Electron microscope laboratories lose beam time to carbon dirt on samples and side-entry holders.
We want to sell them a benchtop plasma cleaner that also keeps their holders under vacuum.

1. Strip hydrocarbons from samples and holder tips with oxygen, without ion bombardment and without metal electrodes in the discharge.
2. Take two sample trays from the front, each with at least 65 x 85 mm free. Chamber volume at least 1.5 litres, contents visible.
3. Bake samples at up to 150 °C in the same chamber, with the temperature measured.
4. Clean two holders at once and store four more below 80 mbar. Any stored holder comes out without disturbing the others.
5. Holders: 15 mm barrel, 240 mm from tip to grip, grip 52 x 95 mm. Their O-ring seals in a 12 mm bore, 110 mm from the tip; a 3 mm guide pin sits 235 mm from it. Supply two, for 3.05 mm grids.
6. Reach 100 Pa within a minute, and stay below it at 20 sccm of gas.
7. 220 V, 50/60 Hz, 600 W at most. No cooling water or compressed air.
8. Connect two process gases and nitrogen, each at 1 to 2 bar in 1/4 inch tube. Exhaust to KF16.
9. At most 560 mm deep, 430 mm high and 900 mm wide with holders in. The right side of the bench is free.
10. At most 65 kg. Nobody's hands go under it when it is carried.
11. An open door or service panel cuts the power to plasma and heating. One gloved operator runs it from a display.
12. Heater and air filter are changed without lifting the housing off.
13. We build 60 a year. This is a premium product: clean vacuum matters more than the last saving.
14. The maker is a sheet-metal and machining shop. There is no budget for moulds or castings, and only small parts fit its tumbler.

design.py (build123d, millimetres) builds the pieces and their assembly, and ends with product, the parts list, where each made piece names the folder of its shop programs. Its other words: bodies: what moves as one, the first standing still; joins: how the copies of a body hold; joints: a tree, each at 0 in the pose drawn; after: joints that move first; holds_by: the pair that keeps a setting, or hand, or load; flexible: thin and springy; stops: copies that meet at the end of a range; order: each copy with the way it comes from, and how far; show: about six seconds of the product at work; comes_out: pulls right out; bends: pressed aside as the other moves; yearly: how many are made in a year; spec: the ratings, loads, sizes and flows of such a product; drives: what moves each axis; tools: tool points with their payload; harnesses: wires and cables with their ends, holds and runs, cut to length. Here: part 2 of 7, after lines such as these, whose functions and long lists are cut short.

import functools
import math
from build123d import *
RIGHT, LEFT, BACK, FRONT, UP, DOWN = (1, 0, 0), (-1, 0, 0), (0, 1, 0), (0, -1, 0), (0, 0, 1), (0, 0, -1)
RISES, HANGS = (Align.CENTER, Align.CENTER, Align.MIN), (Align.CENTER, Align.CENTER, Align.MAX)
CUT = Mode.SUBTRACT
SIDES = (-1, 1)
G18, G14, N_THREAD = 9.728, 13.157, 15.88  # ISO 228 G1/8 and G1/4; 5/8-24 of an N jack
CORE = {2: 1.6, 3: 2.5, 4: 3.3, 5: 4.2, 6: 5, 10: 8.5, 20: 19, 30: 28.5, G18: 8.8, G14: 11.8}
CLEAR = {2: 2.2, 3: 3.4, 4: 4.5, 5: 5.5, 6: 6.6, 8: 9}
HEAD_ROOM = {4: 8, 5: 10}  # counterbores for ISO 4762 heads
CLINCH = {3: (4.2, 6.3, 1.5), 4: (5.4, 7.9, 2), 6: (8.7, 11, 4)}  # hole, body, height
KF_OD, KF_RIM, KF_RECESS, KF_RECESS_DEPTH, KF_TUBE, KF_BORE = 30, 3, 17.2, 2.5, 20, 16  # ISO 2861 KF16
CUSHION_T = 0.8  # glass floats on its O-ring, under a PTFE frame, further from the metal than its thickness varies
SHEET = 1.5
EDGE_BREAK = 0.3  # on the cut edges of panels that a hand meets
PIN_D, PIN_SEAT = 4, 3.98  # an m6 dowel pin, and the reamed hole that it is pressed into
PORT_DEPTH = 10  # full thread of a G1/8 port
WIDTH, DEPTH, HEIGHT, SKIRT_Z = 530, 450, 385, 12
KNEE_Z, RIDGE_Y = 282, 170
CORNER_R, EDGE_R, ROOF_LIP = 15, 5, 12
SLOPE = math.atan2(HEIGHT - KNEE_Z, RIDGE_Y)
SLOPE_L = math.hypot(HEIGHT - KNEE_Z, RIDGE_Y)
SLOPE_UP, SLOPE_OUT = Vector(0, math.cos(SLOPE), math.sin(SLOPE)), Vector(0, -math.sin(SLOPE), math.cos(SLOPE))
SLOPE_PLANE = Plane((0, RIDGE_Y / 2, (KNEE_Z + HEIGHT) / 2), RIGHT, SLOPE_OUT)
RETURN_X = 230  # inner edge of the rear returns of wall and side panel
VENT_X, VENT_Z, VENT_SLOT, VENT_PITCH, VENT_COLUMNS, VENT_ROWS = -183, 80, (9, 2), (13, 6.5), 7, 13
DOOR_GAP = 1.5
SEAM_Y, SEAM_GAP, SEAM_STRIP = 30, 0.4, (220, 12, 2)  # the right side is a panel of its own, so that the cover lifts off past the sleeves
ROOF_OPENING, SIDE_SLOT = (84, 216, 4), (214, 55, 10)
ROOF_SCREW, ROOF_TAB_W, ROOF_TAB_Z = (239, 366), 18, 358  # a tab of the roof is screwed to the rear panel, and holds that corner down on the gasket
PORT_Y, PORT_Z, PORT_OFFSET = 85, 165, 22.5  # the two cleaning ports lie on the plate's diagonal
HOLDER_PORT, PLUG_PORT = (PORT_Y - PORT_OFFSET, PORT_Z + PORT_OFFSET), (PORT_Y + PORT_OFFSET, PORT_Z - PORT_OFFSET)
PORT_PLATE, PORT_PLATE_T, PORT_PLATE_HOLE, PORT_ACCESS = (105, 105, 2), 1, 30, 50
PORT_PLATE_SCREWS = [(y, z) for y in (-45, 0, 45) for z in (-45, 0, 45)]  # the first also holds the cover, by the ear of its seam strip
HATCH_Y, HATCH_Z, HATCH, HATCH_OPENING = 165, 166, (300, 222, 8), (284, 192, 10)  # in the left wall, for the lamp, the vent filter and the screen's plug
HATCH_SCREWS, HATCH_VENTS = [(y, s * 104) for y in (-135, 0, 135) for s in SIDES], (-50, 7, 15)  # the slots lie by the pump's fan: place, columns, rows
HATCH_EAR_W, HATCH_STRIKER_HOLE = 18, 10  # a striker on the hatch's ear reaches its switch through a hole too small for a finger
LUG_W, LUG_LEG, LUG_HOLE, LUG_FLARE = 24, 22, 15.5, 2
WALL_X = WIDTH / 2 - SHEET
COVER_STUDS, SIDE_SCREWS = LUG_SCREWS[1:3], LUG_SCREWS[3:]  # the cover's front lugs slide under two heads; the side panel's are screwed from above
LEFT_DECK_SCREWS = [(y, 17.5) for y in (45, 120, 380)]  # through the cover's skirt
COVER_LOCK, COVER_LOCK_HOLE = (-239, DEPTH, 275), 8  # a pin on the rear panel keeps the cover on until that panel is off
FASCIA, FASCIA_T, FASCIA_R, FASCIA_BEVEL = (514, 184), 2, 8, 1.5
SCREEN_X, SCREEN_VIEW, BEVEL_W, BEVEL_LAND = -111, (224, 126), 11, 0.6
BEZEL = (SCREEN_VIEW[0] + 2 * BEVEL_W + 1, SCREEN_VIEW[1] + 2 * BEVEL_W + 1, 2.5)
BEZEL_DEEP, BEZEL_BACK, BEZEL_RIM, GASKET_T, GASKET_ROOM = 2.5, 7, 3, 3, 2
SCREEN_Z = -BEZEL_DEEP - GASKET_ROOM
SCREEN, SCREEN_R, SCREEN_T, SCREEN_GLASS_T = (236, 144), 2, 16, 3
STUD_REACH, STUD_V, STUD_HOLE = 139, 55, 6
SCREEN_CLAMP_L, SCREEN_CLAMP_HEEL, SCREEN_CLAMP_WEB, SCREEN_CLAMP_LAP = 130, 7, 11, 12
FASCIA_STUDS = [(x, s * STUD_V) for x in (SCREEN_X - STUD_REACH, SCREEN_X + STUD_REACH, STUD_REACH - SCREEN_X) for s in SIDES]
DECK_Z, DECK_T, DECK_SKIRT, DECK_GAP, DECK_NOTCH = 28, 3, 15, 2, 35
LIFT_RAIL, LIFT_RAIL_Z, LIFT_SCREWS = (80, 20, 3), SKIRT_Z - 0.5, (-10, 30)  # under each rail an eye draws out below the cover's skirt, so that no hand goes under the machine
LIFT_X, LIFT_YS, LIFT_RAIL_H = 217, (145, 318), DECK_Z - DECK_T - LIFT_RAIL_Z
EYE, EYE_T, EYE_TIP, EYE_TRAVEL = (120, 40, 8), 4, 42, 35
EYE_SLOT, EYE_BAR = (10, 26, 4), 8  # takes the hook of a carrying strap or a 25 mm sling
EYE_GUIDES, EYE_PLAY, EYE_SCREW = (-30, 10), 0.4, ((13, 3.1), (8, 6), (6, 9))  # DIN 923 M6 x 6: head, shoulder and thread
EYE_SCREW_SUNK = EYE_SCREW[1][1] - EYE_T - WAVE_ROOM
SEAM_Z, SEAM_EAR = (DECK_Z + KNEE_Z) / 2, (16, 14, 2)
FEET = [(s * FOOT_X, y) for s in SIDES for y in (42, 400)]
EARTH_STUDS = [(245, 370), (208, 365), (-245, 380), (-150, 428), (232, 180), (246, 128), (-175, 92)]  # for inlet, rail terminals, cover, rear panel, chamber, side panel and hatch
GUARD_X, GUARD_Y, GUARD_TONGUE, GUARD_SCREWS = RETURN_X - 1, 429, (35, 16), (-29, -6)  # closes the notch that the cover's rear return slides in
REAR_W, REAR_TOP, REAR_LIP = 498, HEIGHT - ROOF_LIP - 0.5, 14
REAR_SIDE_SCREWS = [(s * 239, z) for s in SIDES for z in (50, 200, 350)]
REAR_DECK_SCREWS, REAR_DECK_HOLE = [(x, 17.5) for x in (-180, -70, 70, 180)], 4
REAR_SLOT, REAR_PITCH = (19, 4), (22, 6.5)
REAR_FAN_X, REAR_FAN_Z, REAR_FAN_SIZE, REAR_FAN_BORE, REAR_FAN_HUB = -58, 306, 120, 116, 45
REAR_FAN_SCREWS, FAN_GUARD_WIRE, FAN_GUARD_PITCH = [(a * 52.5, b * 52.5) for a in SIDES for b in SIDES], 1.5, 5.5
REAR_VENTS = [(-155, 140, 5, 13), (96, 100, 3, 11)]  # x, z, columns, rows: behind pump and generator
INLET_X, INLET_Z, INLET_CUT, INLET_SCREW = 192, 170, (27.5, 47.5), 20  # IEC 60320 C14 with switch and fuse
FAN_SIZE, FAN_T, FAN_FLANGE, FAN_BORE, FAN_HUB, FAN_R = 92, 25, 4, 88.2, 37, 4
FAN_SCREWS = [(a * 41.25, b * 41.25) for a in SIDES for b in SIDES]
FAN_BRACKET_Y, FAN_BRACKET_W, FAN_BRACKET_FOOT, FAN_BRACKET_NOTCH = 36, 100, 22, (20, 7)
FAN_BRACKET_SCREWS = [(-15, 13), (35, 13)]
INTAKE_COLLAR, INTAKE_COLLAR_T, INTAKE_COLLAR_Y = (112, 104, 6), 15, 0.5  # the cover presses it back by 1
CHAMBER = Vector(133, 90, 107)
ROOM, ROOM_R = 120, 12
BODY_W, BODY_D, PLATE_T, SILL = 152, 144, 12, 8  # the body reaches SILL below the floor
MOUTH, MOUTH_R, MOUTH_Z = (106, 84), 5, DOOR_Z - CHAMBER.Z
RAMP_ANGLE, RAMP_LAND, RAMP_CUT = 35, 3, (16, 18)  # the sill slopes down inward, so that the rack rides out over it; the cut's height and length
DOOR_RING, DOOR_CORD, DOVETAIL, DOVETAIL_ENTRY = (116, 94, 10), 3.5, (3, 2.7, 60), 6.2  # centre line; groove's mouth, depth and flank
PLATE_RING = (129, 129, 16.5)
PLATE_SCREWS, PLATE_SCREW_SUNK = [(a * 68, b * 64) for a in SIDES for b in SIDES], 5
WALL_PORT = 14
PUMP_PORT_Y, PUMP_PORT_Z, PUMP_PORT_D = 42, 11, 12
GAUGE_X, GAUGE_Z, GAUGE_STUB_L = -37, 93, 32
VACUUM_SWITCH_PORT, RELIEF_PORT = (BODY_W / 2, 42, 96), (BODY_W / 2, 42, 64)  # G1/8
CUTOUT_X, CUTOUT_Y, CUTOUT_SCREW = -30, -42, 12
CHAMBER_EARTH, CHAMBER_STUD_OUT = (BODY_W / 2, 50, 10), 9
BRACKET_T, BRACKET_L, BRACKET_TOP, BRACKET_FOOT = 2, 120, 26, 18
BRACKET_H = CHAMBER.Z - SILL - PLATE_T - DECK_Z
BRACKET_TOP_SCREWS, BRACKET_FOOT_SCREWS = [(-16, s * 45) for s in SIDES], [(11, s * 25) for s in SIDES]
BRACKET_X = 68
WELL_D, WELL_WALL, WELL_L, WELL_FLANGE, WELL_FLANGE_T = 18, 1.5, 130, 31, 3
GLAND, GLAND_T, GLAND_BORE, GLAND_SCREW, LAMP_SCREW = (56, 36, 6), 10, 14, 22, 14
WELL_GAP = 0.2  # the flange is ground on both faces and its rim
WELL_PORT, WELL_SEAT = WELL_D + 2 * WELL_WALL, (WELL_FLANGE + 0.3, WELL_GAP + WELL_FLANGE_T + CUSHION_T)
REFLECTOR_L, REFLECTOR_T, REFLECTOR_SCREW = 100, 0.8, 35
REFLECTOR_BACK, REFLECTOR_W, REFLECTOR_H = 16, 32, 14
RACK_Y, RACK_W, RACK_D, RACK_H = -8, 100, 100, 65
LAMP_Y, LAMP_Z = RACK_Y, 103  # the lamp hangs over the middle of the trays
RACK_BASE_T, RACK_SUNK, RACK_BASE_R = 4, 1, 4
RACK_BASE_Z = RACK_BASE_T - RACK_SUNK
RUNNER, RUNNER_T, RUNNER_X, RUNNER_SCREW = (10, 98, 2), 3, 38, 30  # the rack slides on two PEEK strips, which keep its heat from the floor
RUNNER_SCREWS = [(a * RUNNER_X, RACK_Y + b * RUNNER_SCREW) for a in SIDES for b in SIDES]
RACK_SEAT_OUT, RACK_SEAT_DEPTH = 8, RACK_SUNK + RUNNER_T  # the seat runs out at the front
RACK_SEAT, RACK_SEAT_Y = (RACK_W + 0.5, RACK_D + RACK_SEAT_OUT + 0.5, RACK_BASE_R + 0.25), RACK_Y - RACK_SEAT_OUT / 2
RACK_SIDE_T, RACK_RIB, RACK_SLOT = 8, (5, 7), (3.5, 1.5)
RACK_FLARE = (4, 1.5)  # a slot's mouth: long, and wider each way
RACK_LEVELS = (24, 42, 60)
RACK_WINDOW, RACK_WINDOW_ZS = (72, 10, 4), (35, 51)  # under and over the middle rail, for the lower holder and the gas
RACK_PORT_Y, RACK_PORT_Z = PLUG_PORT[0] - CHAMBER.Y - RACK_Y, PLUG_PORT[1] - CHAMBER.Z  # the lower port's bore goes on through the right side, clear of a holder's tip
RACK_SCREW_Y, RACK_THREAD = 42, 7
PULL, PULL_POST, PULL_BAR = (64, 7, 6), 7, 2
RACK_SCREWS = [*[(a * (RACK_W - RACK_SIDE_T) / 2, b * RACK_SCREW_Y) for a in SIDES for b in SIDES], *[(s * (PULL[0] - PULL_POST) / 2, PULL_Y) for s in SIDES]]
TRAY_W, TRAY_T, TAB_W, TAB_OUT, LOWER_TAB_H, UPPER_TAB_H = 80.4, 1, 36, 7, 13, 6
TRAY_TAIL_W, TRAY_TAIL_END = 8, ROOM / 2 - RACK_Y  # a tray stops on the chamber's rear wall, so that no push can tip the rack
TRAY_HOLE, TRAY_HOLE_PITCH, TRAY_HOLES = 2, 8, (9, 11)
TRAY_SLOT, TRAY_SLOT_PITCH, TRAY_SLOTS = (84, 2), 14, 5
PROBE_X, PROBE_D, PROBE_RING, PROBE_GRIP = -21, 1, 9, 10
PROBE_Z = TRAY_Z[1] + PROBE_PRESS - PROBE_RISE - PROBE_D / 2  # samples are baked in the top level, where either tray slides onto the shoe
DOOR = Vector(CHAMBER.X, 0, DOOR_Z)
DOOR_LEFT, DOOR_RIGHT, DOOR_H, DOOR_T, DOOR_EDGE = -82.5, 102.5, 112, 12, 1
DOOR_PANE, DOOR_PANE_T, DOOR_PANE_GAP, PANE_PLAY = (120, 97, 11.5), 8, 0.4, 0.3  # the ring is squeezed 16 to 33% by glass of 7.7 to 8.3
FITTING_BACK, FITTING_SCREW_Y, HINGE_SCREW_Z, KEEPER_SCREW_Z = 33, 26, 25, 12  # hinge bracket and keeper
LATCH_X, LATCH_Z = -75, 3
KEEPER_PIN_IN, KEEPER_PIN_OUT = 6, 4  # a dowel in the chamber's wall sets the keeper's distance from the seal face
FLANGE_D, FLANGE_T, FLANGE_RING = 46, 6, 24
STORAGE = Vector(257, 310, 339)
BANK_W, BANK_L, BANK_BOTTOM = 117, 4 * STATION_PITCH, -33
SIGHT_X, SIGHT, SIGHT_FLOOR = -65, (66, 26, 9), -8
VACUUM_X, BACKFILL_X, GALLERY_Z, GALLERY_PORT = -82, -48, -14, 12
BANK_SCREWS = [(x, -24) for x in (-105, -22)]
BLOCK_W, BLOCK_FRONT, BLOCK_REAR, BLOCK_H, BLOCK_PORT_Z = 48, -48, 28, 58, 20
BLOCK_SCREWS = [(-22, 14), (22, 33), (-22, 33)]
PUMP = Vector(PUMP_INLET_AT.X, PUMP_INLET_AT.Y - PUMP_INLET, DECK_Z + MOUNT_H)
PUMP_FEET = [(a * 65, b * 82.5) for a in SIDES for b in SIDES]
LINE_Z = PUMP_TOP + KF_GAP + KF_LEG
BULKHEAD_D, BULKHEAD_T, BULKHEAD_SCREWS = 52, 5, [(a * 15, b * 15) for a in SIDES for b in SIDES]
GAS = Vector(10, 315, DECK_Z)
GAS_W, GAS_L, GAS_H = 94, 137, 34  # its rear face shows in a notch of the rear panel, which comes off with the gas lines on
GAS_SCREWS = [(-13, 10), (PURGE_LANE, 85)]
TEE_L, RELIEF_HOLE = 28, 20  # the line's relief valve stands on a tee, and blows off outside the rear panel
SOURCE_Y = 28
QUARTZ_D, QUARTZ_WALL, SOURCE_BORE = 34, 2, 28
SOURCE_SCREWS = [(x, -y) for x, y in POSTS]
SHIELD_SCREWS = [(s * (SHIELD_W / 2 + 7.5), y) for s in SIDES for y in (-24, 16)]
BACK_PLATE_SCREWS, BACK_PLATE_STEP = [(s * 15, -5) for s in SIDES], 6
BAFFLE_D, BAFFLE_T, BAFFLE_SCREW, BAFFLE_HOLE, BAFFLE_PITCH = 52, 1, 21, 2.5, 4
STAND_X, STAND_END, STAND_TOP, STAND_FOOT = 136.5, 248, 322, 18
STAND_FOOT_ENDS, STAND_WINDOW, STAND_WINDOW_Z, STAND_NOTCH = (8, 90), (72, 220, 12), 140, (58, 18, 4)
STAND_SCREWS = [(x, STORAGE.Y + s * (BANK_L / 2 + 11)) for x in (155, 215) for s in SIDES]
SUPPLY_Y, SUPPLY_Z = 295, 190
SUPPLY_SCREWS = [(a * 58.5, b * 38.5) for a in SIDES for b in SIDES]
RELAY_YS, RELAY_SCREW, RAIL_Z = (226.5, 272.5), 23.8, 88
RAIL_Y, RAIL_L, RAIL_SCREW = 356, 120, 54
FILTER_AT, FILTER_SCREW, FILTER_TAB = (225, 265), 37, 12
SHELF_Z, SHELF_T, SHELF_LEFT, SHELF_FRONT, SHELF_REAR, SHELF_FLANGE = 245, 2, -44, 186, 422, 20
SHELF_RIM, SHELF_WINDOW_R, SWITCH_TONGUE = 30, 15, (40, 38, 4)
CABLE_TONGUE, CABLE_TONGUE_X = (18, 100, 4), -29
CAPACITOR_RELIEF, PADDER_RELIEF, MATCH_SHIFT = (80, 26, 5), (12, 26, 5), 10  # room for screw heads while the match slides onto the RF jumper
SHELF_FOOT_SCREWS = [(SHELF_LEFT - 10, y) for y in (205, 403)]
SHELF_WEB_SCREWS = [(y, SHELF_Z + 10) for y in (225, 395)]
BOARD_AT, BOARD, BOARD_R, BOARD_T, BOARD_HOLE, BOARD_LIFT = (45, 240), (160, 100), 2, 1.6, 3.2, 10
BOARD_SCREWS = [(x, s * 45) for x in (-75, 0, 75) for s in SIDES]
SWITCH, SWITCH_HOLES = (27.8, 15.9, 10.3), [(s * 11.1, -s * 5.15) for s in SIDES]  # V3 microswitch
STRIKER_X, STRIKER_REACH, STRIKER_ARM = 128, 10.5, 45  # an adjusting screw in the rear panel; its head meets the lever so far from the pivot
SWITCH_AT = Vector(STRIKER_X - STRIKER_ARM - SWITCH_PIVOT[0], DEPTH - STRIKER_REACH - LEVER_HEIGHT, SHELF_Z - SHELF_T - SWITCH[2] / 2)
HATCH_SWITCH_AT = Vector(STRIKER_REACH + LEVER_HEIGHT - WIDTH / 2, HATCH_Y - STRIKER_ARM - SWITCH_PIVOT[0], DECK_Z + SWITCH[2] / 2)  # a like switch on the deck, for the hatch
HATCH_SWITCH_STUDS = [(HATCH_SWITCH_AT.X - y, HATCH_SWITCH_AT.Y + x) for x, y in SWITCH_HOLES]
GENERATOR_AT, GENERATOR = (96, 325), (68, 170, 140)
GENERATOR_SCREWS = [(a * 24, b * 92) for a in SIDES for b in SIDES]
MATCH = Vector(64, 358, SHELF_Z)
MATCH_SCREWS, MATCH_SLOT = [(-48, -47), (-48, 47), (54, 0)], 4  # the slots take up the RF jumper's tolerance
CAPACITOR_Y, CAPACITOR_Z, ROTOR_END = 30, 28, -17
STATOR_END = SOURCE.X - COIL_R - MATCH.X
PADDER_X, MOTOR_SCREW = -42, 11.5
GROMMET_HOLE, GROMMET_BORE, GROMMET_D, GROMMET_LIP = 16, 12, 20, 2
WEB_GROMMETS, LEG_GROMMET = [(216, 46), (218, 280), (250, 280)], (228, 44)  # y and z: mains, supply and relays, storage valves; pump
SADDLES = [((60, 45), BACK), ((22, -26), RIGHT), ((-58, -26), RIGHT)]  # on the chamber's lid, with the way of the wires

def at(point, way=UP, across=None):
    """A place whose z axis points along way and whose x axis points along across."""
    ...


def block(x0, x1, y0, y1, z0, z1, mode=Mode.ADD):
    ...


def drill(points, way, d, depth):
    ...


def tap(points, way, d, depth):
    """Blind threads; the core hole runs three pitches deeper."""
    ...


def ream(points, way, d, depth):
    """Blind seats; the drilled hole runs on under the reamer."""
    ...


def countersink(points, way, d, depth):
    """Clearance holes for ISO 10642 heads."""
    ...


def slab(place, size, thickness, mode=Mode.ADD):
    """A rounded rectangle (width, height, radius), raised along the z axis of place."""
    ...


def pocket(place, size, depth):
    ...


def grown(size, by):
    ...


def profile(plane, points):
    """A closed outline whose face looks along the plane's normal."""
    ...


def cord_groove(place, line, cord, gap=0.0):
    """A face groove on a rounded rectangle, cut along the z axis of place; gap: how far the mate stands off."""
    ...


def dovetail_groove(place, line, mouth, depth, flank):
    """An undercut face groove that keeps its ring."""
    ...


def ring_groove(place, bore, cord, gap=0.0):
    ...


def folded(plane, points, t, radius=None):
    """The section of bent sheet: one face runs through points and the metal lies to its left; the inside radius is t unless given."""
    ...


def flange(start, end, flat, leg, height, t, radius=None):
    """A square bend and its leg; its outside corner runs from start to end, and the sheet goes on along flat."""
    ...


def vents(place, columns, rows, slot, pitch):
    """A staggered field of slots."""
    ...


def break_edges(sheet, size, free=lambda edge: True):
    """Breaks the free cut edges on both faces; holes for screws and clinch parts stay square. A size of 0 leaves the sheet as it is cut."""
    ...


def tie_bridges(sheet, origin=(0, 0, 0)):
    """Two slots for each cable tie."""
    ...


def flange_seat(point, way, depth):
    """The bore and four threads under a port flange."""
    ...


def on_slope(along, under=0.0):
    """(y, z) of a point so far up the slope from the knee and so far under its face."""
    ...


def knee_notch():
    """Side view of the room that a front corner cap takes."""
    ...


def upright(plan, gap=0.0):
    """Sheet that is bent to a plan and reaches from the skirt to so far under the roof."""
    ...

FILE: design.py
def make_cover_wall(edge_break=EDGE_BREAK):
    half = WIDTH / 2
    with BuildPart() as wall:
        upright([(-RETURN_X, DEPTH), (-half, DEPTH), (-half, 0), (half, 0), (half, SEAM_Y)])
        pocket(at(DOOR + ((DOOR_LEFT + DOOR_RIGHT) / 2, 0, 0), BACK), grown((DOOR_RIGHT - DOOR_LEFT, DOOR_H, 0), DOOR_GAP), SHEET)
        drill([(x, DEPTH, z) for x, z in REAR_SIDE_SCREWS if x < 0], FRONT, CLINCH[4][0], SHEET)
        drill([COVER_LOCK], FRONT, COVER_LOCK_HOLE, SHEET)
        drill([(-half, *p) for p in LEFT_DECK_SCREWS], RIGHT, REAR_DECK_HOLE, SHEET)
        pocket(at((-half, HATCH_Y, HATCH_Z), RIGHT), HATCH_OPENING, SHEET)
        drill([(-half, HATCH_Y + y, HATCH_Z + z) for y, z in HATCH_SCREWS], RIGHT, CLINCH[3][0], SHEET)
        drill([(-half, HATCH_Y, HATCH_SWITCH_AT.Z)], RIGHT, HATCH_STRIKER_HOLE, SHEET)
        vents(at((VENT_X, 0, VENT_Z), BACK), VENT_COLUMNS, VENT_ROWS, VENT_SLOT, VENT_PITCH)
        break_edges(wall, edge_break, lambda edge: edge.center().Z < KNEE_Z - ROOF_LIP - SHEET)  # the top is a welded seam
    return wall.part


def make_service_hatch(edge_break=EDGE_BREAK):
    """+y is downward."""
    (along, columns, rows), striker = HATCH_VENTS, (0, HATCH_Z - HATCH_SWITCH_AT.Z)
    with BuildPart() as hatch:
        slab(Pos(), HATCH, SHEET)
        with BuildSketch():
            SlotCenterPoint((0, HATCH[1] / 2), striker, HATCH_EAR_W)
        extrude(amount=SHEET)
        drill([(*p, 0) for p in HATCH_SCREWS], UP, CLEAR[3], SHEET)
        drill([(*striker, 0)], UP, CLINCH[4][0], SHEET)
        vents(Pos(along, 0), columns, rows, REAR_SLOT, REAR_PITCH)
        break_edges(hatch, edge_break)
    return hatch.part


def make_side_panel(edge_break=EDGE_BREAK):
    half = WIDTH / 2
    with BuildPart() as panel:
        upright([(half, SEAM_Y + SEAM_GAP), (half, DEPTH), (RETURN_X, DEPTH)], SEAM_GAP)
        pocket(at((half, STORAGE.Y, STORAGE.Z), LEFT), SIDE_SLOT, SHEET)
        block(RETURN_X, RETURN_X + ROOF_TAB_W + SEAM_GAP, DEPTH - SHEET, DEPTH, ROOF_TAB_Z - SEAM_GAP, HEIGHT, CUT)  # passes the roof's tab
        drill([(half, *port) for port in (HOLDER_PORT, PLUG_PORT)], LEFT, PORT_ACCESS, SHEET)
        screws = [(half, PORT_Y + y, PORT_Z + z) for y, z in PORT_PLATE_SCREWS]
        drill(screws[:1], LEFT, CLEAR[4], SHEET)
        drill(screws[1:], LEFT, CLINCH[3][0], SHEET)
        drill([(x, DEPTH, z) for x, z in REAR_SIDE_SCREWS if x > 0], FRONT, CLINCH[4][0], SHEET)
        break_edges(panel, edge_break)
    return panel.part


def make_seam_strip():
    """Tacked inside the cover, it backs an edge of the side panel."""
    with BuildPart() as strip:
        slab(Pos(), SEAM_STRIP, SHEET)
    return strip.part


def make_front_seam_strip():
    """Its ear reaches behind the side panel to a screw of the port plate."""
    y, z = PORT_PLATE_SCREWS[0]
    screw = (PORT_Z + z - SEAM_Z, PORT_Y + y - SEAM_Y, 0)
    with BuildPart() as strip:
        slab(Pos(), SEAM_STRIP, SHEET)
        slab(Pos(screw), SEAM_EAR, SHEET)
        drill([screw], UP, CLINCH[3][0], SHEET)
    return strip.part


def make_cover_roof(edge_break=EDGE_BREAK):
    half, inside = WIDTH / 2, EDGE_R - SHEET
    side_view = [(DEPTH, HEIGHT - ROOF_LIP), (DEPTH, HEIGHT), (RIDGE_Y, HEIGHT), (0, KNEE_Z), (0, KNEE_Z - ROOF_LIP)]
    setback = EDGE_R * math.tan(SLOPE / 2)
    mitre = (0, math.sin(SLOPE / 2), -math.cos(SLOPE / 2))
    with BuildPart() as roof:
        extrude(folded(Plane.YZ, side_view, SHEET, inside), amount=half - EDGE_R, both=True)
        for s in SIDES:
            x, inward = s * half, (-s, 0, 0)
            extrude(profile(Plane.YZ.offset(x), knee_notch()), amount=CORNER_R, both=True, mode=CUT)
            block(x - s * CORNER_R, x, DEPTH - CORNER_R, DEPTH, HEIGHT - ROOF_LIP, HEIGHT, CUT)
            flange((x, *on_slope(CORNER_R)), (x, *on_slope(SLOPE_L - setback)), inward, -SLOPE_OUT, ROOF_LIP, SHEET, inside)
            flange((x, RIDGE_Y + setback, HEIGHT), (x, DEPTH - CORNER_R, HEIGHT), inward, DOWN, ROOF_LIP, SHEET, inside)
            with Locations(at((x, RIDGE_Y, HEIGHT), mitre)):
                Box(2 * SHEET + 2, 0.3, 2 * ROOF_LIP, align=RISES, mode=CUT)  # the side lips meet in a mitre
        block(RETURN_X, RETURN_X + ROOF_TAB_W, DEPTH - SHEET, DEPTH, ROOF_TAB_Z, HEIGHT - ROOF_LIP)
        drill([(ROOF_SCREW[0], DEPTH, ROOF_SCREW[1])], FRONT, CLINCH[4][0], SHEET)
        pocket(at((STORAGE.X + SIGHT_X, STORAGE.Y, HEIGHT), DOWN), ROOF_OPENING, SHEET)
        pocket(Location(SLOPE_PLANE) * at((SCREEN_X, 0, 0), DOWN), grown(BEZEL, 0.5), SHEET)
        drill([SLOPE_PLANE.from_local_coords(p) for p in FASCIA_STUDS], -SLOPE_OUT, STUD_HOLE, SHEET)
        # Corners, mitres and the left and front lips are welded seams
        break_edges(roof, edge_break, lambda edge: edge.length > ROOF_LIP and edge.center().X > CORNER_R - half and edge.center().Y > CORNER_R)
    return roof.part


def front_cap(s):
    """The blend of upright corner and slope, about the corner's axis at the seam; s is the side."""
    top = ROOF_LIP + CORNER_R * math.tan(SLOPE)
    with BuildPart() as cap:
        slab(Pos(-s * CORNER_R, CORNER_R), (4 * CORNER_R, 4 * CORNER_R, CORNER_R), 5 * CORNER_R)
        split(bisect_by=Plane((0, 0, top), RIGHT, SLOPE_OUT), keep=Keep.BOTTOM)
        fillet(cap.faces().sort_by(Axis.Z)[-1].edges(), EDGE_R)
        notch = [(y - CORNER_R, z - KNEE_Z + ROOF_LIP) for y, z in knee_notch()]
        extrude(profile(Plane.YZ, notch), amount=s * (CORNER_R + 1), mode=Mode.INTERSECT)
        pocket(Pos(-s * CORNER_R, CORNER_R), grown((4 * CORNER_R, 4 * CORNER_R, CORNER_R), -2 * SHEET), ROOF_LIP - 2)
    return cap.part


def make_left_corner_cap():
    return front_cap(-1)


def make_right_corner_cap():
    with BuildPart() as cap:
        add(mirror(front_cap(-1), Plane.YZ, mode=Mode.PRIVATE))
    return cap.part


def make_rear_corner_cap():
    with BuildPart() as cap:
        Cylinder(CORNER_R, ROOF_LIP, align=RISES)
        fillet(cap.edges().group_by(Axis.Z)[-1], EDGE_R)
        Cylinder(CORNER_R - 2 * SHEET, ROOF_LIP - 2 * SHEET, align=RISES, mode=CUT)
        block(0, CORNER_R + 1, 0, CORNER_R + 1, 0, ROOF_LIP, Mode.INTERSECT)
    return cap.part


def make_cover_lug():
    with BuildPart() as lug:
        extrude(folded(Plane.XZ, [(0, LUG_LEG), (0, 0), (LUG_LEG, 0)], SHEET), amount=LUG_W / 2, both=True)
        with BuildSketch():
            SlotCenterPoint((LUG_LEG, 0), (LUG_HOLE, 0), CLEAR[4])  # a fork, which slides under a screw's head
            with Locations((LUG_LEG, 0)):
                RegularPolygon(CLEAR[4] / 2 + LUG_FLARE, 4)
        extrude(amount=SHEET, mode=CUT)
    return lug.part


def make_fascia():
    with BuildPart() as fascia:
        slab(Pos(), (*FASCIA, FASCIA_R), FASCIA_T)
        chamfer(fascia.edges().group_by(Axis.Z)[-1], FASCIA_BEVEL)
        pocket(Pos(SCREEN_X, 0), grown(BEZEL, 0.2), FASCIA_T)
        chamfer(fascia.faces().sort_by(Axis.Z)[-1].inner_wires()[0].edges(), EDGE_BREAK)
    return fascia.part


def make_screen_bezel():
    """Flush with the fascia; its rim bears under the roof, and the screen lies in its back."""
    with BuildPart() as bezel:
        slab(Pos(0, 0, -BEZEL_BACK), BEZEL, BEZEL_BACK + FASCIA_T)
        slab(Pos(0, 0, -BEZEL_BACK), grown(BEZEL, BEZEL_RIM), BEZEL_BACK - SHEET)
        pocket(Pos(0, 0, -BEZEL_BACK), grown((*SCREEN, SCREEN_R), PANE_PLAY), BEZEL_BACK - BEZEL_DEEP)
        with BuildSketch(Plane.XY.offset(BEVEL_LAND - BEZEL_DEEP)):
            RectangleRounded(*SCREEN_VIEW, SCREEN_R)
        with BuildSketch(Plane.XY.offset(FASCIA_T)):
            RectangleRounded(SCREEN_VIEW[0] + 2 * BEVEL_W, SCREEN_VIEW[1] + 2 * BEVEL_W, SCREEN_R)
        loft(ruled=True, mode=CUT)
        pocket(Pos(0, 0, -BEZEL_DEEP), (*SCREEN_VIEW, SCREEN_R), BEVEL_LAND)
    return bezel.part


def make_screen_gasket():
    with BuildPart() as gasket:
        slab(Pos(), (*SCREEN, SCREEN_R), GASKET_T)
        pocket(Pos(), grown((*SCREEN_VIEW, SCREEN_R), 0.5), GASKET_T)
    return gasket.part


def make_screen_clamp():
    """A Z strip about its studs; the lip lies behind the screen, toward +x."""
    lip, drop = STUD_REACH - SCREEN[0] / 2 + SCREEN_CLAMP_LAP, SCREEN_T - SCREEN_Z - SHEET
    section = [(lip, -drop), (SCREEN_CLAMP_WEB, -drop), (SCREEN_CLAMP_WEB, 0), (-SCREEN_CLAMP_HEEL, 0)]
    with BuildPart() as clamp:
        extrude(folded(Plane.XZ, section, SHEET), amount=SCREEN_CLAMP_L / 2, both=True)
        drill([(0, s * STUD_V, 0) for s in SIDES], DOWN, CLEAR[4], SHEET)
    return clamp.part


def make_port_plate():
    with BuildPart() as plate:
        slab(Pos(), PORT_PLATE, PORT_PLATE_T)
        drill([(s * PORT_OFFSET, -s * PORT_OFFSET, 0) for s in SIDES], UP, PORT_PLATE_HOLE, PORT_PLATE_T)
        drill([(*p, 0) for p in PORT_PLATE_SCREWS], UP, CLEAR[3], PORT_PLATE_T)
    return plate.part


# ---- Chassis

def deck_nuts():
    """The M4 clinch nuts under the deck."""
    return [
        *[(CHAMBER.X + s * (BRACKET_X + x), CHAMBER.Y + y) for s in SIDES for x, y in BRACKET_FOOT_SCREWS],
        *[(GAS.X + x, GAS.Y + y) for x, y in GAS_SCREWS],
        *[(GENERATOR_AT[0] + x, GENERATOR_AT[1] + y) for x, y in GENERATOR_SCREWS],
        *[(VENT_X + x, FAN_BRACKET_Y + y) for x, y in FAN_BRACKET_SCREWS],
        *[(FILTER_AT[0], FILTER_AT[1] + s * FILTER_SCREW) for s in SIDES],
        *STAND_SCREWS, *SHELF_FOOT_SCREWS]


def guard_threads():
    return [(s * (GUARD_X + x), GUARD_Y) for s in SIDES for x in GUARD_SCREWS]


def lift_screws():
    return [(s * (LIFT_X + x), y) for s in SIDES for y in LIFT_YS for x in LIFT_SCREWS]


def make_deck(edge_break=EDGE_BREAK):
    half, bend, under = WIDTH / 2 - DECK_GAP, 2 * DECK_T, DECK_Z - DECK_T
    front_half, rear_half, side_front, side_rear = half - CORNER_R, RETURN_X - 2, CORNER_R + DECK_GAP, DEPTH - DECK_NOTCH
    with BuildPart() as deck:
        nose = [(front_half, DECK_GAP + bend), (front_half, DECK_GAP + bend + 1), (half - bend - 1, side_front)]
        extrude(profile(Plane.XY.offset(under), nose + [(-x, y) for x, y in nose[::-1]]), amount=DECK_T)
        block(bend - half, half - bend, side_front, side_rear + 5, under, DECK_Z)
        block(-rear_half, rear_half, side_rear, DEPTH - bend, under, DECK_Z)
        flange((-front_half, DECK_GAP, DECK_Z), (front_half, DECK_GAP, DECK_Z), BACK, DOWN, DECK_SKIRT, DECK_T)
        flange((-rear_half, DEPTH, DECK_Z), (rear_half, DEPTH, DECK_Z), FRONT, DOWN, DECK_SKIRT, DECK_T)
        for s, x in zip(SIDES, (-WALL_X, half)):  # the cover's skirt is screwed flat on the left flange
            flange((x, side_front, DECK_Z), (x, side_rear, DECK_Z), (-s, 0, 0), DOWN, DECK_SKIRT, DECK_T)
            block(s * front_half, s * half, side_rear, DEPTH, under, DECK_Z, CUT)
        drill([(*p, DECK_Z) for p in FEET], DOWN, CLINCH[6][0], DECK_T)
        drill([(PUMP.X + x, PUMP.Y + y, DECK_Z) for x, y in PUMP_FEET], DOWN, CLEAR[6], DECK_T)
        drill([(*p, DECK_Z) for p in deck_nuts() + SIDE_SCREWS], DOWN, CLINCH[4][0], DECK_T)
        drill([(*p, DECK_Z) for p in EARTH_STUDS], DOWN, 4, DECK_T)
        drill([(x, DEPTH, z) for x, z in REAR_DECK_SCREWS], FRONT, 3, DECK_T)  # drilled and tapped after bending
        drill([(-WALL_X, *p) for p in LEFT_DECK_SCREWS], RIGHT, 3, DECK_T)
        drill([(*p, DECK_Z) for p in guard_threads() + lift_screws() + COVER_STUDS + HATCH_SWITCH_STUDS], DOWN, 3, DECK_T)
        tie_bridges("Deck")
        break_edges(deck, edge_break, lambda edge: edge.center().Y < side_rear + 1 or abs(edge.center().X) < rear_half - 1)  # the corner guards close the rear notches
    return deck.part


def make_lifting_rail():
    """+x points out of the machine."""
    guides, (_, (shoulder, _), (tail, _)) = [(x, 0, 0) for x in EYE_GUIDES], EYE_SCREW
    with BuildPart() as rail:
        slab(Pos(), LIFT_RAIL, LIFT_RAIL_H)
        countersink([(x, 0, 0) for x in LIFT_SCREWS], UP, 3, LIFT_RAIL_H)
        drill(guides, UP, tail, LIFT_RAIL_H)
        drill(guides, UP, shoulder, EYE_SCREW_SUNK)
    return rail.part


def make_lifting_eye():
    """Pushed in. Drawn out, it bears on the end of its rail and hangs on the inner shoulder screw."""
    inner, outer = EYE_GUIDES[0] - EYE_TRAVEL, EYE_GUIDES[1]
    shoulder = EYE_SCREW[1][0]
    with BuildPart() as eye:
        slab(Pos(EYE_TIP - EYE[0] / 2, 0), EYE, EYE_T)
        pocket(Pos(EYE_TIP - EYE_BAR - EYE_SLOT[0] / 2, 0), EYE_SLOT, EYE_T)
        with BuildSketch():
            with Locations(((inner + outer) / 2, 0)):
                SlotOverall(outer - inner + shoulder, shoulder + EYE_PLAY)
        extrude(amount=EYE_T, mode=CUT)
    return eye.part


def make_corner_guard():
    (tongue, wide), side, rear = GUARD_TONGUE, WIDTH / 2 - DECK_GAP - GUARD_X, DEPTH - DECK_GAP - GUARD_Y
    with BuildPart() as guard:
        block(0, side, -wide / 2, rear, 0, SHEET)
        fillet(guard.edges().filter_by(Axis.Z).sort_by_distance((side, rear))[0], CORNER_R - DECK_GAP)
        block(-tongue, 0, -wide / 2, wide / 2, 0, SHEET)
        drill([(x, 0, 0) for x in GUARD_SCREWS], UP, CLEAR[3], SHEET)
        drill([(STAND_SCREWS[-1][0] - GUARD_X, 0, 0)], UP, CLEAR[8], SHEET)  # clears the stand's nut
    return guard.part


def make_rear_panel(edge_break=EDGE_BREAK):
    outer = DEPTH + SHEET
    with BuildPart() as panel:
        block(-REAR_W / 2, REAR_W / 2, DEPTH, outer, SKIRT_Z, REAR_TOP)
        block(-RETURN_X, RETURN_X, DEPTH, outer, REAR_TOP - 2 * SHEET, REAR_TOP, CUT)
        for s in SIDES:
            block(s * (RETURN_X - 2), s * RETURN_X, DEPTH, outer, REAR_TOP - 3 * SHEET, REAR_TOP, CUT)  # bend relief
        flange((2 - RETURN_X, outer, REAR_TOP), (RETURN_X - 2, outer, REAR_TOP), DOWN, FRONT, REAR_LIP, SHEET)
        drill([(x, DEPTH, z) for x, z in [*REAR_SIDE_SCREWS, ROOF_SCREW]], BACK, CLEAR[5], SHEET)
        drill([(x, DEPTH, z) for x, z in REAR_DECK_SCREWS], BACK, REAR_DECK_HOLE, SHEET)
        drill([(REAR_FAN_X, DEPTH, REAR_FAN_Z)], BACK, REAR_FAN_BORE, SHEET)
        drill([(REAR_FAN_X + x, DEPTH, REAR_FAN_Z + z) for x, z in REAR_FAN_SCREWS], BACK, CLEAR[4], SHEET)
        drill([(PUMP.X, DEPTH, LINE_Z)], BACK, KF_OD + 2, SHEET)
        drill([(PUMP.X + x, DEPTH, LINE_Z + z) for x, z in BULKHEAD_SCREWS], BACK, CLEAR[4], SHEET)
        pocket(at((GAS.X, DEPTH, GAS.Z), BACK), grown((GAS_W, 2 * GAS_H, 1), 1), SHEET)
        pocket(at((INLET_X, DEPTH, INLET_Z), BACK), (*INLET_CUT, 2), SHEET)
        drill([(INLET_X + s * INLET_SCREW, DEPTH, INLET_Z) for s in SIDES], BACK, CLINCH[3][0], SHEET)
        drill([(STRIKER_X, DEPTH, SWITCH_AT.Z)], BACK, CLINCH[4][0], SHEET)
        drill([(STORAGE.X + BACKFILL_X, DEPTH, STORAGE.Z + GALLERY_Z)], BACK, RELIEF_HOLE, SHEET)
        for x, z, columns, rows in REAR_VENTS:
            vents(at((x, DEPTH, z), BACK), columns, rows, REAR_SLOT, REAR_PITCH)
        break_edges(panel, edge_break)
    return panel.part


def make_fan_bracket():
    middle, half, (notch_w, notch_h) = VENT_Z - DECK_Z, FAN_BRACKET_W / 2, FAN_BRACKET_NOTCH
    with BuildPart() as bracket:
        extrude(folded(Plane.YZ, [(0, middle + half), (0, 0), (FAN_BRACKET_FOOT, 0)], SHEET), amount=half, both=True)
        block(-half, notch_w - half, 0, FAN_BRACKET_FOOT, 0, notch_h, CUT)  # clears the foot's nut
        drill([(0, 0, middle)], BACK, FAN_BORE, SHEET)
        drill([(x, 0, middle + z) for x, z in FAN_SCREWS], BACK, CLEAR[4], SHEET)
        drill([(*p, 0) for p in FAN_BRACKET_SCREWS], UP, CLEAR[4], SHEET)
    return bracket.part


def make_intake_collar():
    """Foam round the fan's front flange, so that it draws through the cover's slots only."""
    with BuildPart() as collar:
        slab(Pos(), INTAKE_COLLAR, INTAKE_COLLAR_T)
        pocket(Pos(), (FAN_SIZE, FAN_SIZE, FAN_R), INTAKE_COLLAR_T)
    return collar.part


def make_chamber_bracket():
    section = [(-BRACKET_TOP, BRACKET_H - BRACKET_T), (-BRACKET_T, BRACKET_H - BRACKET_T), (-BRACKET_T, 0), (BRACKET_FOOT, 0)]
    with BuildPart() as bracket:
        extrude(folded(Plane.XZ, section, BRACKET_T), amount=BRACKET_L / 2, both=True)
        drill([(*p, BRACKET_H) for p in BRACKET_TOP_SCREWS], DOWN, CLEAR[4], BRACKET_T)
        drill([(*p, 0) for p in BRACKET_FOOT_SCREWS], UP, CLEAR[5], BRACKET_T)  # play to line the door up with the cover
    return bracket.part


def make_storage_stand():
    """A channel about the foot of its web: the bank sits between its wings, the mains parts hang on its web."""
    half, reach, top = BANK_L / 2 + SHEET, STAND_END - STAND_X, STAND_TOP - DECK_Z
    bank = STORAGE - (STAND_X, STORAGE.Y, DECK_Z)

    def on_web(points):
        return [(0, y - STORAGE.Y, z - DECK_Z) for y, z in points]

    with BuildPart() as stand:
        extrude(folded(Plane.XY.offset(3 * SHEET), [(reach, half), (0, half), (0, -half), (reach, -half)], SHEET), amount=top - 3 * SHEET)
        for s in SIDES:
            y, inward = s * half, (0, -s, 0)
            block(*STAND_FOOT_ENDS, y - s * SHEET, y, 2 * SHEET, 3 * SHEET)
            flange(*[(x, y - s * SHEET, 0) for x in STAND_FOOT_ENDS], UP, (0, s, 0), STAND_FOOT, SHEET)
            pocket(at((reach / 2, y, STAND_WINDOW_Z), inward), STAND_WINDOW, SHEET)
            pocket(at((bank.X + (VACUUM_X + BACKFILL_X) / 2, y, top), inward), STAND_NOTCH, SHEET)  # clears the galleries' fittings
            drill([(bank.X + x, y, bank.Z + z) for x, z in BANK_SCREWS], inward, CLEAR[5], SHEET)
        drill([(x - STAND_X, y - STORAGE.Y, 0) for x, y in STAND_SCREWS], UP, CLEAR[5], SHEET)
        drill(on_web(SHELF_WEB_SCREWS), RIGHT, CLEAR[5], SHEET)
        drill(on_web([(SUPPLY_Y + y, SUPPLY_Z + z) for y, z in SUPPLY_SCREWS]), RIGHT, CLEAR[3], SHEET)
        drill(on_web(web_nuts()), RIGHT, CLINCH[4][0], SHEET)
        drill(on_web(WEB_GROMMETS), RIGHT, GROMMET_HOLE, SHEET)
        tie_bridges("Storage stand", (STAND_X, STORAGE.Y, DECK_Z))
    return stand.part


def web_nuts():
    """(y, z) of the nuts for the two relays, then for the rail."""
    return [(y, RAIL_Z + s * RELAY_SCREW) for y in RELAY_YS for s in SIDES] + [(RAIL_Y + s * RAIL_SCREW, RAIL_Z) for s in SIDES]

def make_shelf():
    """Foot, leg, top and a flange on the stand, about the front end of the leg's foot."""
    origin = Vector(SHELF_LEFT, SHELF_FRONT, DECK_Z)
    span, under, length = STAND_X - SHELF_LEFT, SHELF_Z - SHELF_T - DECK_Z, SHELF_REAR - SHELF_FRONT
    section = [(SHELF_T - SHELF_FLANGE, 0), (SHELF_T, 0), (SHELF_T, under), (span, under), (span, under + SHELF_FLANGE)]
    with BuildPart() as shelf:
        extrude(folded(Plane.XZ, section, SHELF_T), amount=-length)
        slab(Pos(SWITCH_AT.X - SHELF_LEFT, length, under), SWITCH_TONGUE, SHELF_T)  # tongue for the panel's interlock switch
        drill([SWITCH_AT + p - origin for p in SWITCH_HOLES], UP, 3, SWITCH[2])
        slab(Pos(CABLE_TONGUE_X - SHELF_LEFT, 0, under), CABLE_TONGUE, SHELF_T)  # the screen's cable is tied to it
        pocket(at((0, length / 2, under / 2), RIGHT), (length - 2 * SHELF_RIM, under - 2 * SHELF_RIM, SHELF_WINDOW_R), SHELF_T)  # air and cables
        for s in SIDES:
            pocket(at(MATCH - origin + ((ROTOR_END + STATOR_END) / 2, s * CAPACITOR_Y + MATCH_SHIFT / 2, 0), DOWN), CAPACITOR_RELIEF, SHELF_T)
        pocket(at(MATCH - origin + (PADDER_X, MATCH_SHIFT / 2, 0), DOWN), PADDER_RELIEF, SHELF_T)
        drill([Vector(*p, DECK_Z) - origin for p in SHELF_FOOT_SCREWS], UP, CLEAR[5], SHELF_T)
        drill([Vector(STAND_X, *p) - origin for p in SHELF_WEB_SCREWS], LEFT, CLINCH[4][0], SHELF_T)
        drill([MATCH - origin + (x, y, 0) for x, y in MATCH_SCREWS], DOWN, CLINCH[4][0], SHELF_T)
        drill([Vector(BOARD_AT[0] + x, BOARD_AT[1] + y, SHELF_Z) - origin for x, y in BOARD_SCREWS], DOWN, CLINCH[3][0], SHELF_T)
        drill([Vector(SHELF_LEFT, *LEG_GROMMET) - origin], RIGHT, GROMMET_HOLE, SHELF_T)
        tie_bridges("Shelf", origin)
    return shelf.part


def make_controller_board():
    with BuildPart() as board:
        slab(Pos(), (*BOARD, BOARD_R), BOARD_T)
        drill([(*p, 0) for p in BOARD_SCREWS], UP, BOARD_HOLE, BOARD_T)
    return board.part


# ---- Chamber

def sill_ramp():
    """The place from which the ramp is cut, before its upper edge; z runs down the slope."""
    edge = at((0, RAMP_LAND - BODY_D / 2, MOUTH_Z - MOUTH[1] / 2), BACK)
    return edge * Rot(X=-RAMP_ANGLE) * Pos(0, -RAMP_CUT[0] / 2, -MOUTH_R)


def make_chamber_body():
    side, end = BODY_W / 2, BODY_D / 2
    screw_y = FITTING_SCREW_Y - CHAMBER.Y
    with BuildPart() as body:
        block(-side, side, -end, end, -SILL, ROOM)
        pocket(Pos(0, 0, -SILL), (ROOM, ROOM, ROOM_R), ROOM + SILL)
        tap([(*p, -SILL) for p in PLATE_SCREWS], UP, 5, 10)
        tap([(*p, ROOM) for p in PLATE_SCREWS], DOWN, 5, 10)
        # Front: the mouth and the door's ring
        pocket(at((0, -end, MOUTH_Z), BACK), (*MOUTH, MOUTH_R), end - ROOM / 2 + 2)
        pocket(sill_ramp(), (MOUTH[0], RAMP_CUT[0], MOUTH_R), RAMP_CUT[1])
        dovetail_groove(at((0, -end, MOUTH_Z), BACK, LEFT), DOOR_RING, *DOVETAIL)
        # Right: holder ports, hinge bracket, earth stud, vacuum switch and relief valve
        for y, z in (HOLDER_PORT, PLUG_PORT):
            flange_seat((side, y - CHAMBER.Y, z - CHAMBER.Z), LEFT, side - ROOM / 2)
        tap([(side, screw_y, MOUTH_Z + s * HINGE_SCREW_Z) for s in SIDES], LEFT, 5, 10)
        tap([CHAMBER_EARTH], LEFT, 4, 9)
        drill([VACUUM_SWITCH_PORT, RELIEF_PORT], LEFT, G18, PORT_DEPTH)
        drill([VACUUM_SWITCH_PORT, RELIEF_PORT], LEFT, CORE[G18], side - ROOM / 2)
        # Left: lamp well, pumping port and keeper
        drill([(-side, LAMP_Y, LAMP_Z)], RIGHT, WELL_PORT, side - ROOM / 2)
        ring_groove(at((-side, LAMP_Y, LAMP_Z), RIGHT), FLANGE_RING, 2, WELL_GAP)
        tap([(-side, LAMP_Y + s * GLAND_SCREW, LAMP_Z) for s in SIDES], RIGHT, 4, 7)
        drill([(-side, PUMP_PORT_Y, PUMP_PORT_Z)], RIGHT, PUMP_PORT_D, side - ROOM / 2)
        tap([(-side, PUMP_PORT_Y + y, PUMP_PORT_Z - BLOCK_PORT_Z + z) for y, z in BLOCK_SCREWS], RIGHT, 4, 8)
        tap([(-side, screw_y, MOUTH_Z + LATCH_Z + s * KEEPER_SCREW_Z) for s in SIDES], RIGHT, 4, 9)
        ream([(-side, screw_y, MOUTH_Z + LATCH_Z)], RIGHT, PIN_SEAT, KEEPER_PIN_IN)
        # Rear: gauge and thermocouple (M8x1)
        flange_seat((GAUGE_X, end, GAUGE_Z), FRONT, end - ROOM / 2)
        drill([(PROBE_X, end, PROBE_Z)], FRONT, 8, end - ROOM / 2)
    return body.part


def make_chamber_floor():
    under = -SILL - PLATE_T
    with BuildPart() as floor:
        block(-BODY_W / 2, BODY_W / 2, -BODY_D / 2, BODY_D / 2, under, -SILL)
        cord_groove(at((0, 0, -SILL), DOWN), PLATE_RING, 3)
        slab(Pos(0, 0, -SILL), grown((ROOM, ROOM, ROOM_R), -0.5), SILL)
        pocket(at((0, RACK_SEAT_Y, 0), DOWN), RACK_SEAT, RACK_SEAT_DEPTH)
        tap([(*p, -RACK_SEAT_DEPTH) for p in RUNNER_SCREWS], DOWN, 3, 8)
        drill([(*p, under) for p in PLATE_SCREWS], UP, CLEAR[5], PLATE_T)
        tap([(s * (BRACKET_X + x), y, under) for s in SIDES for x, y in BRACKET_TOP_SCREWS], UP, 4, 7)
        drill([(*p, under) for p in PLATE_SCREWS], UP, HEAD_ROOM[5], PLATE_SCREW_SUNK)
    return floor.part


def make_chamber_lid():
    with BuildPart() as lid:
        Box(BODY_W, BODY_D, PLATE_T, align=RISES)
        cord_groove(Pos(), PLATE_RING, 3)
        drill([(*p, 0) for p in PLATE_SCREWS], UP, CLEAR[5], PLATE_T)
        drill([(*p, PLATE_T) for p in PLATE_SCREWS], DOWN, HEAD_ROOM[5], PLATE_SCREW_SUNK)
        drill([(0, SOURCE_Y, 0)], UP, SOURCE_BORE, PLATE_T)
        tap([(s * BAFFLE_SCREW, SOURCE_Y, 0) for s in SIDES] + [(s * REFLECTOR_SCREW, LAMP_Y, 0) for s in SIDES], UP, 3, 6)
        tap([(x, SOURCE_Y + y, PLATE_T) for x, y in SOURCE_SCREWS], DOWN, 4, 7)
        tap([(x, SOURCE_Y + y, PLATE_T) for x, y in SHIELD_SCREWS], DOWN, 3, 6)
        tap([(CUTOUT_X + s * CUTOUT_SCREW, CUTOUT_Y, PLATE_T) for s in SIDES], DOWN, 3, 6)
        tap([(*p, PLATE_T) for p, _ in SADDLES], DOWN, 3, 6)
        tap([(x, BODY_D / 2, PLATE_T + z) for x, z in BACK_PLATE_SCREWS], FRONT, 3, 6)
    return lid.part


def make_lamp_well():
    """A closed quartz tube: the lamp burns in air inside it."""
    r, bore = WELL_D / 2, WELL_D / 2 - WELL_WALL
    with BuildPart() as well:
        Cylinder(WELL_FLANGE / 2, WELL_FLANGE_T, align=HANGS)
        Cylinder(r, WELL_L - r, align=RISES)
        fillet(well.edges().filter_by(GeomType.CIRCLE).sort_by_distance((0, 0, 0))[0], WELL_WALL)
        with Locations((0, 0, WELL_L - r)):
            Sphere(r)
            Sphere(bore, mode=CUT)
            Cylinder(bore, WELL_L, align=HANGS, mode=CUT)
    return well.part


def make_lamp_gland():
    with BuildPart() as gland:
        slab(Pos(), GLAND, GLAND_T)
        drill([(0, 0, 0)], UP, *WELL_SEAT)
        drill([(0, 0, 0)], UP, GLAND_BORE, GLAND_T)
        drill([(s * GLAND_SCREW, 0, 0) for s in SIDES], UP, CLEAR[4], GLAND_T)
        drill([(0, s * LAMP_SCREW, 0) for s in SIDES], UP, 3, GLAND_T)
    return gland.part


def make_well_cushion():
    with BuildPart() as cushion:
        Cylinder(WELL_FLANGE / 2, CUSHION_T, align=RISES)
        Hole(WELL_D / 2)
    return cushion.part


def make_reflector():
    section = [(REFLECTOR_W / 2, -REFLECTOR_H), (REFLECTOR_BACK / 2, 0), (-REFLECTOR_BACK / 2, 0), (-REFLECTOR_W / 2, -REFLECTOR_H)]
    with BuildPart() as reflector:
        extrude(folded(Plane.YZ, section, REFLECTOR_T), amount=REFLECTOR_L / 2, both=True)
        drill([(s * REFLECTOR_SCREW, 0, 0) for s in SIDES], DOWN, CLEAR[3], REFLECTOR_T)
    return reflector.part


def make_ion_baffle():
    with BuildPart() as baffle:
        with BuildSketch():
            Circle(BAFFLE_D / 2)
            Circle(BAFFLE_HOLE / 2, mode=CUT)
            for ring in (1, 2, 3):
                with PolarLocations(BAFFLE_PITCH * ring, 6 * ring):
                    Circle(BAFFLE_HOLE / 2, mode=CUT)
            with PolarLocations(BAFFLE_SCREW, 2):
                Circle(CLEAR[3] / 2, mode=CUT)
        extrude(amount=BAFFLE_T)
    return baffle.part


# ---- Sample rack

def make_rack_base():
    with BuildPart() as base:
        slab(Pos(), (RACK_W, RACK_D, RACK_BASE_R), RACK_BASE_T)
        countersink([(*p, 0) for p in RACK_SCREWS], UP, 3, RACK_BASE_T)
    return base.part


def slot_flare(z, end, side):
    """(y, z) of one flank of a slot's mouth, from the outside in."""
    (length, wider), half = RACK_FLARE, RACK_SLOT[1] / 2
    return [(end * RACK_D / 2, z + side * (half + wider)), (end * (RACK_D / 2 - length), z + side * half)]


def make_rack_side():
    """Its ribs point to +x."""
    face, levels = RACK_SIDE_T / 2, [z - RACK_BASE_Z for z in RACK_LEVELS]
    tip = face + RACK_RIB[0]
    with BuildPart() as side:
        Box(RACK_SIDE_T, RACK_D, RACK_H - RACK_BASE_Z, align=RISES)
        for z in levels:
            block(face, tip, -RACK_D / 2, RACK_D / 2, z - RACK_RIB[1] / 2, z + RACK_RIB[1] / 2)
            block(tip - RACK_SLOT[0], tip, -RACK_D / 2, RACK_D / 2, z - RACK_SLOT[1] / 2, z + RACK_SLOT[1] / 2, CUT)
            for s in SIDES:
                extrude(profile(Plane.YZ.offset(tip), [*slot_flare(z, s, -1), *slot_flare(z, s, 1)[::-1]]), amount=-RACK_SLOT[0], mode=CUT)
        for z in RACK_WINDOW_ZS:
            pocket(at((-face, 0, z - RACK_BASE_Z), RIGHT), RACK_WINDOW, face + tip)
        drill([(-face, -RACK_PORT_Y, RACK_PORT_Z - RACK_BASE_Z)], RIGHT, WALL_PORT, face + tip)
        tap([(0, s * RACK_SCREW_Y, 0) for s in SIDES], UP, 3, RACK_THREAD)
    return side.part


def make_rack_runner():
    with BuildPart() as runner:
        slab(Pos(), RUNNER, RUNNER_T)
        countersink([(0, s * RUNNER_SCREW, RUNNER_T) for s in SIDES], DOWN, 3, RUNNER_T)
    return runner.part


def make_rack_pull():
    with BuildPart() as pull:
        Box(*PULL, align=RISES)
        fillet(pull.edges().filter_by(Axis.Y).group_by(Axis.Z)[-1], 1)
        Box(PULL[0] - 2 * PULL_POST, PULL[1], PULL[2] - PULL_BAR, align=RISES, mode=CUT)
        drill([(s * (PULL[0] - PULL_POST) / 2, 0, 0) for s in SIDES], UP, 3, PULL[2])
    return pull.part


def tray_blank(tab_h):
    front = -RACK_D / 2 - TAB_OUT
    slab(Pos(), (TRAY_W, RACK_D, 2), TRAY_T)
    block(-TAB_W / 2, TAB_W / 2, front + 2 * TRAY_T, 0, 0, TRAY_T)
    slab(Pos(0, TRAY_TAIL_END / 2), (TRAY_TAIL_W, TRAY_TAIL_END, 3), TRAY_T)
    flange((-TAB_W / 2, front, TRAY_T), (TAB_W / 2, front, TRAY_T), BACK, DOWN, tab_h, TRAY_T)


def make_upper_tray():
    with BuildPart() as tray:
        tray_blank(UPPER_TAB_H)
        with BuildSketch():
            with GridLocations(TRAY_SLOT_PITCH, 0, TRAY_SLOTS, 1):
                SlotOverall(*TRAY_SLOT, rotation=90)
        extrude(amount=TRAY_T, mode=CUT)
    return tray.part


def make_lower_tray():
    with BuildPart() as tray:
        tray_blank(LOWER_TAB_H)
        with BuildSketch():
            with GridLocations(TRAY_HOLE_PITCH, TRAY_HOLE_PITCH, *TRAY_HOLES):
                Circle(TRAY_HOLE / 2)  # a 3 mm grid lies over a hole
        extrude(amount=TRAY_T, mode=CUT)
    return tray.part
